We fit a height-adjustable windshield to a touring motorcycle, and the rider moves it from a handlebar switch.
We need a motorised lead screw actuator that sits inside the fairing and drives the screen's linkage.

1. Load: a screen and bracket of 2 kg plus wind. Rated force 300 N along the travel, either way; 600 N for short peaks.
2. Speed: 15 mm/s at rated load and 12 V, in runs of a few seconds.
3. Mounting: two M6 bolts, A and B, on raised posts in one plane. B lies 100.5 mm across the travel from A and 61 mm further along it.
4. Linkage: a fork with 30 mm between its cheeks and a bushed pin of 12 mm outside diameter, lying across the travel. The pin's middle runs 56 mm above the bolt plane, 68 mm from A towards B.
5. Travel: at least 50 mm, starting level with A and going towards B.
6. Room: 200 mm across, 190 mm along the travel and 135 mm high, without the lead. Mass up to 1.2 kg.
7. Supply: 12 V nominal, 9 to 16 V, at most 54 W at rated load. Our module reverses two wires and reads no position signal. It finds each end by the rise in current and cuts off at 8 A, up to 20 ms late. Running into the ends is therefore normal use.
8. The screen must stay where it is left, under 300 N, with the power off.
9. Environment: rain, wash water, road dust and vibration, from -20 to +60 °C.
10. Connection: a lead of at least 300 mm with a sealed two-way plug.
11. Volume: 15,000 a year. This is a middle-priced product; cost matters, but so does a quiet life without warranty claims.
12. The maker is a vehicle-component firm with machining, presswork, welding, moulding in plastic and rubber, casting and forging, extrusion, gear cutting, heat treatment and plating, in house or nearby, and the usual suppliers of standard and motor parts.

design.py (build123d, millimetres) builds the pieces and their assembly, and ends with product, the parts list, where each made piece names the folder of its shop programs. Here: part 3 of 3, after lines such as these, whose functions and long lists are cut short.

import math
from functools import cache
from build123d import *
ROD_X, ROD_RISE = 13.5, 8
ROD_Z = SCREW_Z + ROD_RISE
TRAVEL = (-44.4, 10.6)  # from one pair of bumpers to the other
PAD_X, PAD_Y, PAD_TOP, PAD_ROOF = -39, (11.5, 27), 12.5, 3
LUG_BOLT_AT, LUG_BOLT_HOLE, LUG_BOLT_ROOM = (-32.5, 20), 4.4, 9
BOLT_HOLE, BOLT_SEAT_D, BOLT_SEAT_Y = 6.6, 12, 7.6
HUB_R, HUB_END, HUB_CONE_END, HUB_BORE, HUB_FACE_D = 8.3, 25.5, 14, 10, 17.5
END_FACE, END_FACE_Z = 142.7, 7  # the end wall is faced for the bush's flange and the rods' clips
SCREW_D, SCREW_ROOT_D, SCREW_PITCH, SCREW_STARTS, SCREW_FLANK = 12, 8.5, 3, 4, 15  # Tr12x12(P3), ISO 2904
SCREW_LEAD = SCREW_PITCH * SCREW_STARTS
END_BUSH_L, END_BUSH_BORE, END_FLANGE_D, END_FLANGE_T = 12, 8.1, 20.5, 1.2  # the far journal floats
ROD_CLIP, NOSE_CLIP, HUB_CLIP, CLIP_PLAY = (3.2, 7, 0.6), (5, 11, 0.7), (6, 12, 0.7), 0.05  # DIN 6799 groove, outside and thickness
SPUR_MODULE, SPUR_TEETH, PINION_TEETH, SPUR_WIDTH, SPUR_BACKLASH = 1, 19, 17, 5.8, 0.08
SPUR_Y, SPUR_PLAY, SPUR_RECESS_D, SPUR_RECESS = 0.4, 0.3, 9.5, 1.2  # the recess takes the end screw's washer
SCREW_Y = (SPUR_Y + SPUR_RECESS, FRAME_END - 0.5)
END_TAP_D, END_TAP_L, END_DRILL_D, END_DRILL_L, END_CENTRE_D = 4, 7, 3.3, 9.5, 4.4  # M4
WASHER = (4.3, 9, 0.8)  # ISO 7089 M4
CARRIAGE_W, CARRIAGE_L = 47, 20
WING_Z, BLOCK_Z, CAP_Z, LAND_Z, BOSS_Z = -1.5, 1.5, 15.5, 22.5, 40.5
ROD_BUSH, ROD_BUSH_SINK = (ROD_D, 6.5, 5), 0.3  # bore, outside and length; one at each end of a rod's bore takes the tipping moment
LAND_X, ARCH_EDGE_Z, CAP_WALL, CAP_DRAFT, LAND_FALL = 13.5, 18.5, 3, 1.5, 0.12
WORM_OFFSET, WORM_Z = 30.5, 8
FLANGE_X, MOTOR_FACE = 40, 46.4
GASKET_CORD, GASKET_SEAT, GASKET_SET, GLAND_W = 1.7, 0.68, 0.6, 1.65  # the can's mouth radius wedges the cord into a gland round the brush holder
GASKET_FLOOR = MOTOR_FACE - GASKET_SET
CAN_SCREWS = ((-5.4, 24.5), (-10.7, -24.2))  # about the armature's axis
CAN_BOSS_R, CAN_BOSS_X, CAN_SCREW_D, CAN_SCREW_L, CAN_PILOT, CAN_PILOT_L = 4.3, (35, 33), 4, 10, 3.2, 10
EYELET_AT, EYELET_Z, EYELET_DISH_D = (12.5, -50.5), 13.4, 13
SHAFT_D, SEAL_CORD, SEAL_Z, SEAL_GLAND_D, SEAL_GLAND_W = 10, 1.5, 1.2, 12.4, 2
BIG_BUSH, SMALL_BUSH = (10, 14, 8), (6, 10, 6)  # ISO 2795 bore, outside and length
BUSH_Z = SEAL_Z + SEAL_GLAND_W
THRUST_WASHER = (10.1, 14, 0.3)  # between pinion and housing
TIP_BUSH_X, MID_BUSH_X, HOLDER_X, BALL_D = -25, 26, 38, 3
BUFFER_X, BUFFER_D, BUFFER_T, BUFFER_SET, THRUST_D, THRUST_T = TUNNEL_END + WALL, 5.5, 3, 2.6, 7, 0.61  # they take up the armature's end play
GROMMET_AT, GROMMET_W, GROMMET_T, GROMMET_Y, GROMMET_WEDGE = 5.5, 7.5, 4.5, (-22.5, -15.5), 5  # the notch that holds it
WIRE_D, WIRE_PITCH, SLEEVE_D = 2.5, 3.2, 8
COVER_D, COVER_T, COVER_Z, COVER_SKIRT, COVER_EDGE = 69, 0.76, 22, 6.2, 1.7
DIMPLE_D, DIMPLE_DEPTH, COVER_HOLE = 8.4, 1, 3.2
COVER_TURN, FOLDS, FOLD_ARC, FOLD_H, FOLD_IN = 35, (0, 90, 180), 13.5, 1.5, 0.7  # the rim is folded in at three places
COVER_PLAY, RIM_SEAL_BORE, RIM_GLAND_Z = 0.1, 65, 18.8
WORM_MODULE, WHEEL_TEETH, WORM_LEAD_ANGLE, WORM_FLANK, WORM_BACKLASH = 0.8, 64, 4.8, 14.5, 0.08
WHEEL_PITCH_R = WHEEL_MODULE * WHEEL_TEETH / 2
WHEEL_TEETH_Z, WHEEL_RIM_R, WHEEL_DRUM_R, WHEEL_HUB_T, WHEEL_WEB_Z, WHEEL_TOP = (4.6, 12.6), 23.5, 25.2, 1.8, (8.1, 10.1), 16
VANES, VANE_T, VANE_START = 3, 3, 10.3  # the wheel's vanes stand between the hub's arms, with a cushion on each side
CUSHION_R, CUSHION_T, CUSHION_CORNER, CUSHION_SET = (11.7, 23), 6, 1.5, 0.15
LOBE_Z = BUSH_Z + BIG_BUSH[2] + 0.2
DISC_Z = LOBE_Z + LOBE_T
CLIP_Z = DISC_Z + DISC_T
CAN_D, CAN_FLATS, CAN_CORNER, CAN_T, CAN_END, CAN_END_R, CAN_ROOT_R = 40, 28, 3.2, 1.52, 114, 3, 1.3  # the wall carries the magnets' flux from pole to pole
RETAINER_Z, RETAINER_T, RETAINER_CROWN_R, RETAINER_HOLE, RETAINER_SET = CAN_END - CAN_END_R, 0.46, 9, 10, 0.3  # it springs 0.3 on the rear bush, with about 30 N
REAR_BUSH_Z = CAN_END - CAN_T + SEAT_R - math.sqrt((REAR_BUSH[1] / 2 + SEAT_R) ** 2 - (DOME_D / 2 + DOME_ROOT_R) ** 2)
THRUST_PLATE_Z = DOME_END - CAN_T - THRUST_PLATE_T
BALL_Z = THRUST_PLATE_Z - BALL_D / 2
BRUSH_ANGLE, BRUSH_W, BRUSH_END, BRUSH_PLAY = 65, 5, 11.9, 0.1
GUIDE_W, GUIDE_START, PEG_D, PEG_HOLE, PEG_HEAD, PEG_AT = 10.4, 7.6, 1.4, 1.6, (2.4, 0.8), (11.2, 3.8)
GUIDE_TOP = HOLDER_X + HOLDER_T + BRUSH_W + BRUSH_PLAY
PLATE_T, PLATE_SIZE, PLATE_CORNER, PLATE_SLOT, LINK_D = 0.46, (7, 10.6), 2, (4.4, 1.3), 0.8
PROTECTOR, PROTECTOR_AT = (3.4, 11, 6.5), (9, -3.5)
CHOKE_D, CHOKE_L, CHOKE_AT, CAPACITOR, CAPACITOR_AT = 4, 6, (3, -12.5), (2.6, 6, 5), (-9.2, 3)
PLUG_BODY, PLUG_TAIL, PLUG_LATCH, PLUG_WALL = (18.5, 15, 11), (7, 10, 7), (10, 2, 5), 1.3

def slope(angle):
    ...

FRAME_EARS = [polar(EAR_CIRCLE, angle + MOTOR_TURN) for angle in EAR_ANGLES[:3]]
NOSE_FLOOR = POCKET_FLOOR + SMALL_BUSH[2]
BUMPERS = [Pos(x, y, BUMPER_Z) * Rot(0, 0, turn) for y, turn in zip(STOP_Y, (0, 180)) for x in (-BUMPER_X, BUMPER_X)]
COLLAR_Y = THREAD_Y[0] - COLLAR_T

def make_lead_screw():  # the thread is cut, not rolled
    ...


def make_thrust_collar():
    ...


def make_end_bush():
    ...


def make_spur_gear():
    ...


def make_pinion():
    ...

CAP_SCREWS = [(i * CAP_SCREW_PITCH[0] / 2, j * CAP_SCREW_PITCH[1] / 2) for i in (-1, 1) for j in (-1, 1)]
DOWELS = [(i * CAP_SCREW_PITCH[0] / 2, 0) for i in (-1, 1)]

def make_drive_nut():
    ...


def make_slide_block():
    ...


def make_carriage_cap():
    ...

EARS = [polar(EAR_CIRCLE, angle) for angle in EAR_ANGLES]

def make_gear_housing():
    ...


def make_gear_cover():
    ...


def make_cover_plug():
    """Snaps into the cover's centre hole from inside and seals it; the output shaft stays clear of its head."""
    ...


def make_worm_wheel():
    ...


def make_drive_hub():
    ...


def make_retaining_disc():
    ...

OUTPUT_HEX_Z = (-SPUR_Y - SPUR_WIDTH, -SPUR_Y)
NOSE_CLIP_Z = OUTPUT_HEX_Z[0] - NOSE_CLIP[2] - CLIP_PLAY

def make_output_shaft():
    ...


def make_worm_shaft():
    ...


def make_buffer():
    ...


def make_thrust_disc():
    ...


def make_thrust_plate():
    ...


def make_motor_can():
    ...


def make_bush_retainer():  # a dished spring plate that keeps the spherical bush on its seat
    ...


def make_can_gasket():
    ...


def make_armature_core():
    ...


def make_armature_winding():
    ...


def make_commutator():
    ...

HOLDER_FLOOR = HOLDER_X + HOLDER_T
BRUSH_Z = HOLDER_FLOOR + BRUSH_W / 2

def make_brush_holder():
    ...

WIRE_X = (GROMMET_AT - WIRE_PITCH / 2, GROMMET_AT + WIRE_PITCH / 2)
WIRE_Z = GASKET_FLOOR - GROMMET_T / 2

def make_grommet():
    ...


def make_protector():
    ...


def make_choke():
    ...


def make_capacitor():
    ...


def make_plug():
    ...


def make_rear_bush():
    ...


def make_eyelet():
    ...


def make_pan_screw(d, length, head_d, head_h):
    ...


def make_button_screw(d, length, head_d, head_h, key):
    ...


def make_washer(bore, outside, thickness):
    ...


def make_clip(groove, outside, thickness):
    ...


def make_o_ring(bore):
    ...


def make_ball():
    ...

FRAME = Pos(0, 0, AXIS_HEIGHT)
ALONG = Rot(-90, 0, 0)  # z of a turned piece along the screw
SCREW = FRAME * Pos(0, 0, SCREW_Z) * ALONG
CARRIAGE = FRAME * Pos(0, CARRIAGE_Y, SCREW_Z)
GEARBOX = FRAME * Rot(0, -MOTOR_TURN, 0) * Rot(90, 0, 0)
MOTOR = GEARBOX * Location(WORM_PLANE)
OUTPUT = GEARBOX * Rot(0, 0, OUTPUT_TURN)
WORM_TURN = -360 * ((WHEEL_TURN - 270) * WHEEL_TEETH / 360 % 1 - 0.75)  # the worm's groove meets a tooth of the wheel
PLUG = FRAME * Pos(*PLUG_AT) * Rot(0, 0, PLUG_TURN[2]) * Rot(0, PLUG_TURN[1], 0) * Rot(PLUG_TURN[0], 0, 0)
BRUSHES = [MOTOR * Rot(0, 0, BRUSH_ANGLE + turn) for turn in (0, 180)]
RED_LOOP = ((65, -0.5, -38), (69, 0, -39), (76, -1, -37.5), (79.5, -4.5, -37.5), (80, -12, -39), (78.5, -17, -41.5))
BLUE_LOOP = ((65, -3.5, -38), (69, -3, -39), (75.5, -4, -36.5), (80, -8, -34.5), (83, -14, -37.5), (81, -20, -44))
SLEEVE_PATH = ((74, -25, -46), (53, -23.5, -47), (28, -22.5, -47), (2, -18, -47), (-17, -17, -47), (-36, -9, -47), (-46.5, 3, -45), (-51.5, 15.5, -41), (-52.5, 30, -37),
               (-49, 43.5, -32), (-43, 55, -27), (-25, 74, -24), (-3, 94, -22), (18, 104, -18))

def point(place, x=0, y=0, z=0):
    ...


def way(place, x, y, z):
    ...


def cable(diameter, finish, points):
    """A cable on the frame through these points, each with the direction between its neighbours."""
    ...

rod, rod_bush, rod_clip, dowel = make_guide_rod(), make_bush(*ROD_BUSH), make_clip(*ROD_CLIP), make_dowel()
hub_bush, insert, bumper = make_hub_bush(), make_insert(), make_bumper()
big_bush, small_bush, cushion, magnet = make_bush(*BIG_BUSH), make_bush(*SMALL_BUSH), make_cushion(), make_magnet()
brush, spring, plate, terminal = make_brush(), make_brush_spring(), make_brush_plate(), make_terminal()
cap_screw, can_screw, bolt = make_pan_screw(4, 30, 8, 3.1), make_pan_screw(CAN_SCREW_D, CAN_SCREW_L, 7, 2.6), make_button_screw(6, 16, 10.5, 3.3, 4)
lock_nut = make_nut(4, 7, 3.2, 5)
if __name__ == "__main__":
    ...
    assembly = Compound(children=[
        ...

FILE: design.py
        SCREW * Pos(0, 0, END_FACE - END_BUSH_L) * make_end_bush(),  # End bush-1
        FRAME * ALONG * Pos(0, 0, NOSE_FLOOR - SMALL_BUSH[2]) * small_bush,  # Small bush-1
        *[FRAME * Pos(x, 0, ROD_Z) * ALONG * rod for x in (-ROD_X, ROD_X)],  # Guide rod
        *[FRAME * Pos(x, END_FACE, ROD_Z) * ALONG * Rot(0, 0, 90) * rod_clip for x in (-ROD_X, ROD_X)],  # Rod clip
        *[FRAME * place * bumper for place in BUMPERS],  # Bumper
        FRAME * Pos(*LUG_BOLT_AT, PAD_TOP - PAD_ROOF) * Rot(180, 0, 0) * make_pan_screw(4, 8, 8, 3.1),  # Lug screw-1
        FRAME * Pos(*LUG_BOLT_AT, PAD_TOP) * lock_nut,  # Lug nut-1
        SCREW * make_lead_screw(),  # Lead screw-1
        SCREW * Pos(0, 0, COLLAR_Y) * make_thrust_collar(),  # Thrust collar-1
        SCREW * Pos(0, 0, SPUR_Y) * make_spur_gear(),  # Spur gear-1
        SCREW * Pos(0, 0, SCREW_Y[0] - WASHER[2]) * make_washer(*WASHER),  # End washer-1
        SCREW * Pos(0, 0, SCREW_Y[0] - WASHER[2]) * Rot(180, 0, 0) * make_button_screw(END_TAP_D, 6, 7.6, 2.2, 2.5),  # End screw-1
        CARRIAGE * make_drive_nut(),  # Drive nut-1
        CARRIAGE * make_slide_block(),  # Slide block-1
        *[CARRIAGE * Pos(x, 0, ROD_RISE) * Rot(turn, 0, 0) * Pos(0, 0, CARRIAGE_L / 2 - ROD_BUSH_SINK - ROD_BUSH[2]) * rod_bush for turn in (90, -90) for x in (-ROD_X, ROD_X)],  # Rod bush
        *[CARRIAGE * Pos(x, y, WING_Z) * dowel for x, y in DOWELS],  # Dowel
        CARRIAGE * make_carriage_cap(),  # Carriage cap-1
        *[CARRIAGE * Pos(x, y, LAND_Z - LAND_FALL / 2) * Rot(0, 0, 20) * cap_screw for x, y in CAP_SCREWS],  # Cap screw
        *[CARRIAGE * Pos(x, y, WING_Z) * Rot(180, 0, 0) * Rot(0, 0, 30) * lock_nut for x, y in CAP_SCREWS],  # Cap nut
        GEARBOX * make_gear_housing(),  # Gear housing-1
        *[GEARBOX * Pos(*ear) * insert for ear in EARS],  # Insert
        GEARBOX * Pos(*EYELET_AT, EYELET_Z) * make_eyelet(),  # Eyelet-1
        *[FRAME * Pos(x, BOLT_SEAT_Y, z) * ALONG * bolt for x, z in FRAME_EARS],  # Motor bolt
        GEARBOX * Rot(0, 0, COVER_TURN) * make_gear_cover(),  # Gear cover-1
        GEARBOX * Pos(0, 0, COVER_Z - DIMPLE_DEPTH - COVER_T) * make_cover_plug(),  # Cover plug-1
        GEARBOX * Pos(0, 0, RIM_GLAND_Z + SEAL_CORD / 2) * make_o_ring(RIM_SEAL_BORE),  # Cover seal-1
        GEARBOX * Pos(0, 0, SEAL_Z + SEAL_GLAND_W / 2) * make_o_ring(SHAFT_D),  # Output seal-1
        GEARBOX * Pos(0, 0, BUSH_Z) * big_bush,  # Big bush-1
        OUTPUT * make_output_shaft(),  # Output shaft-1
        OUTPUT * Pos(0, 0, -SPUR_Y) * make_washer(*THRUST_WASHER),  # Thrust washer-1
        OUTPUT * Pos(0, 0, OUTPUT_HEX_Z[0]) * make_pinion(),  # Pinion-1
        OUTPUT * Pos(0, 0, NOSE_CLIP_Z + CLIP_PLAY) * make_clip(*NOSE_CLIP),  # Pinion clip-1
        OUTPUT * make_worm_wheel(),  # Worm wheel-1
        *[OUTPUT * Pos(0, 0, WHEEL_WEB_Z[1] + CUSHION_T / 2) * Rot(0, 0, 360 * k / VANES) * Rot(over, 0, 0) * cushion for k in range(VANES) for over in (0, 180)],  # Cushion
        OUTPUT * Pos(0, 0, LOBE_Z) * make_drive_hub(),  # Drive hub-1
        OUTPUT * Pos(0, 0, DISC_Z) * make_retaining_disc(),  # Retaining disc-1
        OUTPUT * Pos(0, 0, CLIP_Z) * make_clip(*HUB_CLIP),  # Clip-1
        MOTOR * Pos(0, 0, TIP_BUSH_X) * small_bush,  # Small bush-2
        MOTOR * Pos(0, 0, REAR_BUSH_Z) * make_rear_bush(),  # Rear bush-1
        MOTOR * Pos(0, 0, RETAINER_Z) * Rot(180, 0, 0) * make_bush_retainer(),  # Bush retainer-1
        MOTOR * Pos(0, 0, MID_BUSH_X) * big_bush,  # Big bush-2
        MOTOR * Pos(0, 0, BUFFER_X + BUFFER_SET / 2) * make_buffer(),  # Buffer-1
        MOTOR * Pos(0, 0, BUFFER_X + BUFFER_SET) * make_thrust_disc(),  # Thrust disc-1
        MOTOR * Pos(0, 0, THRUST_PLATE_Z) * make_thrust_plate(),  # Thrust plate-1
        MOTOR * Pos(0, 0, BALL_Z) * make_ball(),  # Thrust ball-1
        MOTOR * Rot(0, 0, WORM_TURN) * make_worm_shaft(),  # Worm shaft-1
        MOTOR * make_armature_core(),  # Armature core-1
        MOTOR * make_armature_winding(),  # Armature winding-1
        MOTOR * make_commutator(),  # Commutator-1
        MOTOR * make_motor_can(),  # Motor can-1
        *[MOTOR * Rot(0, 0, turn) * magnet for turn in (0, 180)],  # Magnet
        MOTOR * Pos(0, 0, GASKET_FLOOR + GASKET_SEAT) * make_can_gasket(),  # Can gasket-1
        *[MOTOR * Pos(x, y, MOTOR_FACE + CAN_T) * can_screw for x, y in CAN_SCREWS],  # Can screw
        MOTOR * make_brush_holder(),  # Brush holder-1
        *[place * Pos(0, 0, BRUSH_Z) * brush for place in BRUSHES],  # Brush
        *[place * Pos(BRUSH_END, 0, BRUSH_Z) * Rot(0, 90, 0) * spring for place in BRUSHES],  # Brush spring
        *[place * Pos(PEG_AT[0], 0, GUIDE_TOP) * plate for place in BRUSHES],  # Brush plate
        MOTOR * Pos(*PROTECTOR_AT, HOLDER_FLOOR) * make_protector(),  # Protector-1
        MOTOR * Pos(*CHOKE_AT, HOLDER_FLOOR) * make_choke(),  # Choke-1
        MOTOR * Pos(*CAPACITOR_AT, HOLDER_FLOOR) * make_capacitor(),  # Capacitor-1
        MOTOR * make_grommet(),  # Grommet-1
        PLUG * make_plug(),  # Plug-1
        *[PLUG * Pos(2, side * WIRE_PITCH * 0.6, 0) * terminal for side in (-1, 1)],  # Terminal
    ])

    axis, arm, out = [0, 1, 0], way(MOTOR, 0, 0, 1), way(GEARBOX, 0, 0, 1)
    back, mouth = [0, -1, 0], [-v for v in arm]
    numbered = lambda name, count: [f"{name}-{k + 1}" for k in range(count)]
    put = lambda copies, source, travel: {"put": copies, "from": source, "travel": travel}
    inside = lambda *points: [point(MOTOR, *p) for p in points]
    plate_top, choke_top, capacitor_top = GUIDE_TOP + PLATE_T, HOLDER_FLOOR + CHOKE_L, HOLDER_FLOOR + CAPACITOR[2]
    on_plate = lambda k, along, side, rise=0: point(BRUSHES[k], PEG_AT[0] + along, side, plate_top + rise)
    tab, arc = PLATE_SIZE[1] / 2 - LINK_D, 2 * LINK_D
    protector_x, (protector_in, protector_out) = PROTECTOR_AT[0], (PROTECTOR_AT[1] + side * PROTECTOR[1] / 2 for side in (-1, 1))
    links = [
        [*inside((protector_x, protector_out, WIRE_Z), (protector_x, protector_out + 2, plate_top + LINK_D)), on_plate(0, -2, -tab, arc), on_plate(0, -2, LINK_D - tab)],
        [*inside((*CHOKE_AT, choke_top), (*CHOKE_AT, choke_top + arc)), on_plate(1, 2, tab, arc), on_plate(1, 2, tab)],
        *[[*inside((CAPACITOR_AT[0], CAPACITOR_AT[1] + 2 * side, capacitor_top), (CAPACITOR_AT[0], CAPACITOR_AT[1] + 3 * side, plate_top + arc)),
           on_plate(k, -2, side * tab, arc), on_plate(k, -2, side * (tab - LINK_D))] for k, side in ((0, 1), (1, -1))],
        *[[on_plate(k, 0, 0, -PLATE_T - BRUSH_PLAY), on_plate(k, 0, 0, arc), on_plate(k, 2, 2, arc), on_plate(k, 2, 2)] for k in (0, 1)],
    ]
    sleeve = [point(FRAME, *p) for p in SLEEVE_PATH]

    def wire(start, x, loop, side):
        entry = inside(start, *[(x, y, WIRE_Z) for y in (GROMMET_Y[1], GROMMET_Y[0], GROMMET_Y[0] - 3)])
        run = [[px, py, pz + side * WIRE_D / 2] for px, py, pz in sleeve]
        return entry + [point(FRAME, *p) for p in loop] + run + [point(PLUG, x, side * WIRE_PITCH * 0.6) for x in (-PLUG_TAIL[0], 2)]

    product = {
        "name": "Motorised lead screw windshield actuator",
        "yearly": 15000,
        "part_of": "motorcycle fairing with an adjustable windshield",
        "stands": False,
        "mounted": ["Frame-1"],  # by the vehicle's M6 bolts through foot and tab, and at the lug's screw
        "pieces": {
            "Frame": {"folder": "frame", "material": "aluminium A380", "finish": "#9d9b9a cast aluminium"},
            "Lead screw": {"folder": "lead_screw", "material": "steel C45", "finish": "#3c3a39 blackened steel"},
            "Thrust collar": {"folder": "thrust_collar", "material": "phosphor bronze", "finish": "#a39a7a bronze"},
            "End bush": {"folder": "end_bush", "material": "phosphor bronze", "finish": "bronze"},
            "Guide rod": {"folder": "guide_rod", "material": "stainless steel 420", "finish": "stainless steel"},
            "Bumper": {"folder": "bumper", "material": "TPU", "finish": "black rubber"},
            "Spur gear": {"folder": "spur_gear", "material": "case-hardening steel 16MnCr5", "finish": "steel"},
            "Pinion": {"folder": "pinion", "material": "case-hardening steel 16MnCr5", "finish": "steel"},
            "Drive nut": {"folder": "drive_nut", "material": "brass CW617N", "finish": "#6f6a50 brass"},
            "Slide block": {"folder": "slide_block", "material": "PA6-GF30", "finish": "#202022 plastic"},
            "Carriage cap": {"folder": "carriage_cap", "material": "aluminium A380", "finish": "#9d9b9a cast aluminium"},
            "Gear housing": {"folder": "gear_housing", "material": "PBT-GF30", "finish": "#202022 plastic"},
            "Gear cover": {"folder": "gear_cover", "material": "galvanised steel DX51D", "finish": "#aab1ad zinc steel", "set": True},
            "Cover plug": {"folder": "cover_plug", "material": "rubber NBR", "finish": "black rubber"},
            "Worm wheel": {"folder": "worm_wheel", "material": "acetal (POM)", "finish": "white plastic"},
            "Cushion": {"folder": "cushion", "material": "rubber NBR", "finish": "black rubber"},
            "Drive hub": {"folder": "drive_hub", "material": "mild steel S235", "finish": "steel"},
            "Retaining disc": {"folder": "retaining_disc", "material": "galvanised steel DX51D", "finish": "zinc steel"},
            "Output shaft": {"folder": "output_shaft", "material": "alloy steel 42CrMo4", "finish": "blackened steel"},
            "Worm shaft": {"folder": "worm_shaft", "material": "steel C45", "finish": "steel"},
            "Buffer": {"folder": "buffer", "material": "rubber NBR", "finish": "black rubber"},
            "Thrust disc": {"folder": "thrust_disc", "material": "spring steel", "finish": "steel"},
            "Thrust plate": {"folder": "thrust_plate", "material": "spring steel", "finish": "steel"},
            "Motor can": {"folder": "motor_can", "material": "steel DC01", "finish": "#a0a7a9 zinc steel", "set": True},
            "Bush retainer": {"folder": "bush_retainer", "material": "spring steel", "finish": "steel", "flexible": True},
            "Can gasket": {"folder": "can_gasket", "material": "rubber NBR", "finish": "black rubber"},
            "Brush holder": {"folder": "brush_holder", "material": "PA6-GF30", "finish": "#d8cfa8 plastic", "set": True},
            "Brush plate": {"folder": "brush_plate", "material": "brass C260", "finish": "brass"},
            "Brush spring": {"folder": "brush_spring", "material": "stainless steel 304", "finish": "stainless steel"},
            "Grommet": {"folder": "grommet", "material": "rubber EPDM", "finish": "black rubber"},
            "Hub bush": {"bought": "flanged plain bush 8x10x7.5, PTFE-lined, ISO 3547", "material": "PTFE-lined bronze", "finish": "steel", "grams": 2.5},
            "Rod bush": {"bought": "thin-wall wrapped bush 5.5x6.5x5, PTFE-lined", "material": "PTFE-lined bronze", "finish": "#2a2a2c steel", "grams": 0.3},
            "Rear bush": {"bought": "self-aligning spherical sintered bronze bush 6x11x7", "material": "bronze", "finish": "bronze", "grams": 2.6},
            "Small bush": {"bought": "sintered bronze bush 6x10x6, ISO 2795", "material": "bronze", "finish": "bronze", "grams": 2},
            "Big bush": {"bought": "sintered bronze bush 10x14x8, ISO 2795", "material": "bronze", "finish": "bronze", "grams": 4},
            "Thrust ball": {"bought": "BALL 3"},
            "Output seal": {"bought": "ORING 10x1.5", "material": "rubber NBR"},
            "Cover seal": {"bought": "ORING 65x1.5", "material": "rubber NBR"},
            "Clip": {"bought": "DIN6799 6"},
            "Pinion clip": {"bought": "DIN6799 5"},
            "Rod clip": {"bought": "DIN6799 3.2", "finish": "stainless steel"},

            "Thrust washer": {"bought": "hardened shim washer 10x14x0.3", "material": "steel", "finish": "steel", "grams": 0.2},
            "Dowel": {"bought": "ISO2338 4x20", "finish": "stainless steel"},
            "End washer": {"bought": "ISO7089 M4", "finish": "zinc steel"},
            "End screw": {"bought": "ISO7380 M4x6", "finish": "zinc steel"},  # with a locking patch, at 2 N m
            "Cap screw": {"bought": "ISO7045 M4x30", "finish": "stainless steel"},  # at 1.5 N m, which puts 10 MPa on the block
            "Cap nut": {"bought": "ISO10511 M4", "finish": "stainless steel"},
            "Lug screw": {"bought": "ISO7045 M4x8", "finish": "zinc steel"},
            "Lug nut": {"bought": "ISO10511 M4", "finish": "zinc steel"},
            "Motor bolt": {"bought": "ISO7380 M6x16", "finish": "zinc steel"},  # with a locking patch, at 7 N m
            "Can screw": {"bought": "thread-forming pan head screw for plastics K40x10, WN 1412", "material": "steel", "finish": "zinc steel", "grams": 1.3,
                          "threads": [{"male": True, "d": CAN_SCREW_D, "pitch": -1.79, "from": [0, 0, 0], "to": [0, 0, -CAN_SCREW_L]}]},
            "Insert": {"bought": "flanged, fluted mould-in insert M6, 9.3 x 8, zinc-plated", "material": "steel", "finish": "zinc steel", "grams": 2.6,  # zinc, as it bears on the bare aluminium frame
                       "threads": [{"male": False, "d": 6, "pitch": 1, "from": [0, 0, 0], "to": [0, 0, WORM_Z]}]},
            "Eyelet": {"bought": "eyelet 6.2 x 7.2 x 2", "material": "brass", "finish": "nickel", "grams": 0.2, "set": True},
            "Magnet": {"bought": "ferrite arc magnet for the stator of a 12 V DC motor", "material": "ferrite", "finish": "#3a3a3c plastic", "grams": 33},
            "Armature core": {"bought": "laminated rotor core, 10 slots, 23.8 x 40, for a 12 V DC motor", "material": "steel", "finish": "steel", "grams": 70},
            "Armature winding": {"bought": "enamelled copper wire 0.5, rotor winding of 10 coils of 17 turns for 12 V 4.5 A", "material": "copper", "finish": "copper", "grams": 48},
            "Commutator": {"bought": "commutator, 10 bars, 13 x 8 x 15", "material": "copper", "finish": "copper", "grams": 6},
            "Brush": {"bought": "copper-graphite brush 5 x 5 x 6 with pigtail and parking hole", "material": "graphite", "finish": "#40342e plastic", "grams": 0.6},
            "Protector": {"bought": "self-resetting thermal protector 12 V 6 A, 120 C", "material": "steel", "finish": "nickel", "grams": 1},
            "Choke": {"bought": "ferrite rod choke 2 uH 6 A", "material": "copper", "finish": "copper", "grams": 0.5},
            "Capacitor": {"bought": "film capacitor 220 nF 63 V", "material": "PBT", "finish": "blue plastic", "grams": 0.2},
            "Plug": {"bought": "sealed two-way latching plug housing, 12 V 20 A", "material": "PA6", "finish": "#8e908f plastic", "grams": 3},
            "Terminal": {"bought": "crimp socket terminal 2.3 mm, 20 A", "material": "brass", "finish": "tin", "grams": 0.5},
        },
        "bodies": {
            "frame": ["Frame-1"],
            "carriage": ["Drive nut-1", "Slide block-1", "Carriage cap-1", *numbered("Rod bush", 4), *numbered("Dowel", 2), *numbered("Cap screw", 4), *numbered("Cap nut", 4)],
            "screw": ["Lead screw-1", "Thrust collar-1", "Spur gear-1", "End washer-1", "End screw-1"],
            "output": ["Output shaft-1", "Thrust washer-1", "Pinion-1", "Pinion clip-1", "Worm wheel-1", *numbered("Cushion", 2 * VANES), "Drive hub-1", "Retaining disc-1",
                       "Clip-1"],  # under load the wheel runs ahead by what the cushions give
            "armature": ["Worm shaft-1", "Armature core-1", "Armature winding-1", "Commutator-1"],
        },
        "joins": [
            *[[copy, "Frame-1", "press"] for copy in ("Hub bush-1", "Hub bush-2", "End bush-1", "Small bush-1", "Guide rod-1", "Guide rod-2", *numbered("Bumper", 4))],
            *[[copy, "Slide block-1", "press"] for copy in numbered("Rod bush", 4)],
            *[[copy, "Drive nut-1", "press"] for copy in numbered("Dowel", 2)],
            *[["Gear housing-1", copy, "overmould"] for copy in numbered("Insert", 4)],
            *[[copy, "Gear housing-1", "press"] for copy in ("Big bush-1", "Big bush-2", "Small bush-2")],
            ["Gear cover-1", "Gear housing-1", "crimp"], ["Cover plug-1", "Gear cover-1", "snap"], ["Eyelet-1", "Gear housing-1", "stake"],
            ["Motor can-1", "Bush retainer-1", "stake"], ["Bush retainer-1", "Rear bush-1", "clamp"],
            *[[copy, "Motor can-1", "glue"] for copy in numbered("Magnet", 2)],
            ["Armature core-1", "Worm shaft-1", "press"], ["Commutator-1", "Worm shaft-1", "press"],
            ["Armature winding-1", "Armature core-1", "tie"],  # wound through insulated slots and varnished
            ["Armature winding-1", "Commutator-1", "solder"],  # the wire is fused under the tangs
            *[["Brush holder-1", copy, "stake"] for copy in numbered("Brush plate", 2)],
            *[[copy, "Brush holder-1", "glue"] for copy in ("Protector-1", "Choke-1", "Capacitor-1")],
            *[[copy, "Plug-1", "press"] for copy in numbered("Terminal", 2)],  # crimped on their wires and latched by lances, with wire seals
        ],
        "joints": [
            {"name": "carriage", "type": "slide", "on": "frame", "moves": "carriage", "at": point(CARRIAGE), "axis": axis, "range": list(TRAVEL)},
            {"name": "screw", "type": "hinge", "on": "frame", "moves": "screw", "at": point(SCREW, z=HUB_END), "axis": axis},
            {"name": "output", "type": "hinge", "on": "frame", "moves": "output", "at": point(GEARBOX, z=BUSH_Z), "axis": axis},
            {"name": "armature", "type": "hinge", "on": "frame", "moves": "armature", "at": point(MOTOR, z=MID_BUSH_X), "axis": arm},
        ],
        "stops": [{"joint": "carriage", "at": TRAVEL[0], "between": ["Drive nut-1", "Bumper-1"]}, {"joint": "carriage", "at": TRAVEL[1], "between": ["Drive nut-1", "Bumper-3"]}],
        "couples": [
            {"follows": "screw", "drive": "carriage", "ratio": -360 / SCREW_LEAD, "between": ["Lead screw-1", "Drive nut-1"], "starts": SCREW_STARTS},
            {"follows": "output", "drive": "screw", "ratio": -SPUR_TEETH / PINION_TEETH, "between": ["Pinion-1", "Spur gear-1"]},
            {"follows": "armature", "drive": "output", "ratio": WHEEL_TEETH, "between": ["Worm shaft-1", "Worm wheel-1"]},
        ],
        # At 4.5 A the motor gives 55 N mm at 5,500 rpm; worm (0.44), spur pair (0.95), screw with its collar (0.6) and rod bushes (0.65) make that 335 N at the boss and 15.4 mm/s.
        # The vehicle cuts off at 8 A, which is 670 N: 3.1 N m at the wheel, 16 MPa in the two teeth that share it and 1.4 MPa in the cushions. The worm holds the carriage when the current is off.
        "drives": [{"joint": "carriage", "by": ["Magnet-1", "Armature core-1"], "rated": 300, "peak": 600, "speed": 15}],
        "tools": [{"on": "Carriage cap-1", "at": point(CARRIAGE, z=BOSS_Z), "payload_kg": 2}],
        # One rail: 12 V (9 to 16 V), 4.5 A working, 18 A stalled, from the fused H-bridge in the vehicle's control module, which also stops the motor.
        # Red wire, 1.25 mm2: terminal 2 - thermal protector - brush plate 1 - brush 1 - commutator and winding.
        # Blue wire, 1.25 mm2: terminal 1 - choke - brush plate 2 - brush 2. The capacitor lies across the brush plates. There is no brake, encoder or sensor.
        "cables": [
            cable(SLEEVE_D, "black rubber", sleeve),
            cable(WIRE_D, "red plastic", wire((WIRE_X[1] + 1, protector_in, WIRE_Z), WIRE_X[1], RED_LOOP, 1)),
            cable(WIRE_D, "#1f3a9c plastic", wire((WIRE_X[0], CHOKE_AT[1] - CHOKE_D / 2 + 0.3, WIRE_Z), WIRE_X[0], BLUE_LOOP, -1)),
            *[cable(LINK_D, "copper", link) for link in links],  # leads and pigtails, welded to the brush plates
        ],
        "order": [
            {"group": "can", "steps": [{"put": ["Motor can-1"]}, put(["Thrust plate-1"], mouth, 80), put(["Thrust ball-1"], mouth, 80), put(["Rear bush-1"], mouth, 80),
                                       put(["Bush retainer-1"], mouth, 80), put(numbered("Magnet", 2), mouth, 70)]},
            {"group": "armature", "steps": [{"put": ["Worm shaft-1"]}, put(["Commutator-1"], arm, 80), put(["Armature core-1"], arm, 60), {"put": ["Armature winding-1"], "in_place": "wound"}]},
            # The brush gear is built on a nest whose two pins park the brushes; lifting it off, with the armature in it, lets them down on the commutator.
            {"group": "brush gear", "steps": [{"put": ["Brush holder-1"]}, put(numbered("Brush spring", 2), arm, 15), put(numbered("Brush", 2), arm, 15), put(numbered("Brush plate", 2), arm, 15),
                                              put(["Protector-1", "Choke-1", "Capacitor-1"], arm, 15), put(["@armature"], arm, 85)]},
            {"group": "cover", "steps": [{"put": ["Gear cover-1"]}, put(["Cover plug-1"], axis, 10)]},
            {"group": "gearmotor", "steps": [
                {"put": numbered("Insert", 4)}, put(["Gear housing-1"], out, 10), put(["Eyelet-1", "Output seal-1"], out, 25), put(["Big bush-1"], out, 25),
                put(["Buffer-1"], arm, 80), put(["Thrust disc-1"], arm, 80), put(["Small bush-2"], arm, 80), put(["Big bush-2"], arm, 30), put(["Grommet-1"], arm, 15),
                put(["@brush gear"], arm, 85), put(["Can gasket-1"], arm, 80), put(["@can"], arm, 80), put(numbered("Can screw", 2), arm, 80),
                put(["Output shaft-1"], out, 40), {**put(["Worm wheel-1"], out, 25), "lead": 2 * math.pi * WHEEL_PITCH_R / slope(WORM_LEAD_ANGLE), "at": point(GEARBOX)},
                put(["Drive hub-1"], out, 15), put(numbered("Cushion", 2 * VANES), out, 15), put(["Retaining disc-1"], out, 10),
                {"put": ["Clip-1"], "path": [way(OUTPUT, -12, 0, 0), way(OUTPUT, 0, 0, 10)]}, put(["Cover seal-1"], out, 10), put(["@cover"], out, 15),
                put(["Thrust washer-1"], axis, 15), put(["Pinion-1"], axis, 15), {"put": ["Pinion clip-1"], "path": [way(OUTPUT, -12, 0, 0), way(OUTPUT, 0, 0, -10)]}]},
            {"group": "block", "steps": [{"put": ["Slide block-1"]}, put(["Rod bush-1", "Rod bush-2"], back, 10), put(["Rod bush-3", "Rod bush-4"], axis, 10)]},
            {"group": "carriage", "steps": [{"put": ["Drive nut-1"]}, put(numbered("Dowel", 2), [0, 0, 1], 10), put(["@block"], [0, 0, 1], 35), put(["Carriage cap-1"], [0, 0, 1], 15),
                                            put(numbered("Cap screw", 4), [0, 0, 1], 40), put(numbered("Cap nut", 4), [0, 0, -1], 10)]},
            {"group": "plug", "steps": [{"put": ["Plug-1"]}, put(numbered("Terminal", 2), way(PLUG, -1, 0, 0), 25)]},
            {"put": ["Frame-1"]},
            put(["Lug screw-1"], [0, 0, -1], 20), put(["Lug nut-1"], [0, 0, 1], 10), put(numbered("Bumper", 4), [0, 0, 1], 20),
            {"put": ["Hub bush-1"], "path": [[0, 10, 0], [0, 0, 30]]}, put(["Hub bush-2", "Small bush-1"], back, 20),
            put(["Thrust collar-1"], [0, 0, 1], 30), put(["@carriage"], [0, 0, 1], 40),
            {**put(["Lead screw-1"], axis, 150), "lead": SCREW_LEAD, "at": point(SCREW)}, put(["End bush-1"], axis, 15), put(numbered("Guide rod", 2), back, 150), put(numbered("Rod clip", 2), [0, 0, 1], 10),
            put(["Spur gear-1"], back, 15), put(["End washer-1"], back, 10), put(["End screw-1"], back, 15),
            put(["@gearmotor"], back, 25), put(numbered("Motor bolt", 3), axis, 20), put(["@plug"], way(PLUG, 1, 0, 0), 30),
        ],
        "show": [{"move": {"carriage": TRAVEL[0]}, "seconds": 3.5}, {"move": {"carriage": TRAVEL[1]}, "seconds": 4}, {"move": {"carriage": 0}, "seconds": 0.6}],
        "carries": [{"on": ["Carriage cap-1"], "newtons": 300, "way": back}],
        "spec": {"grams": 1000, "volts": 12, "watts": 54, "mates": [["Insert-1", "M6"]]},
    }
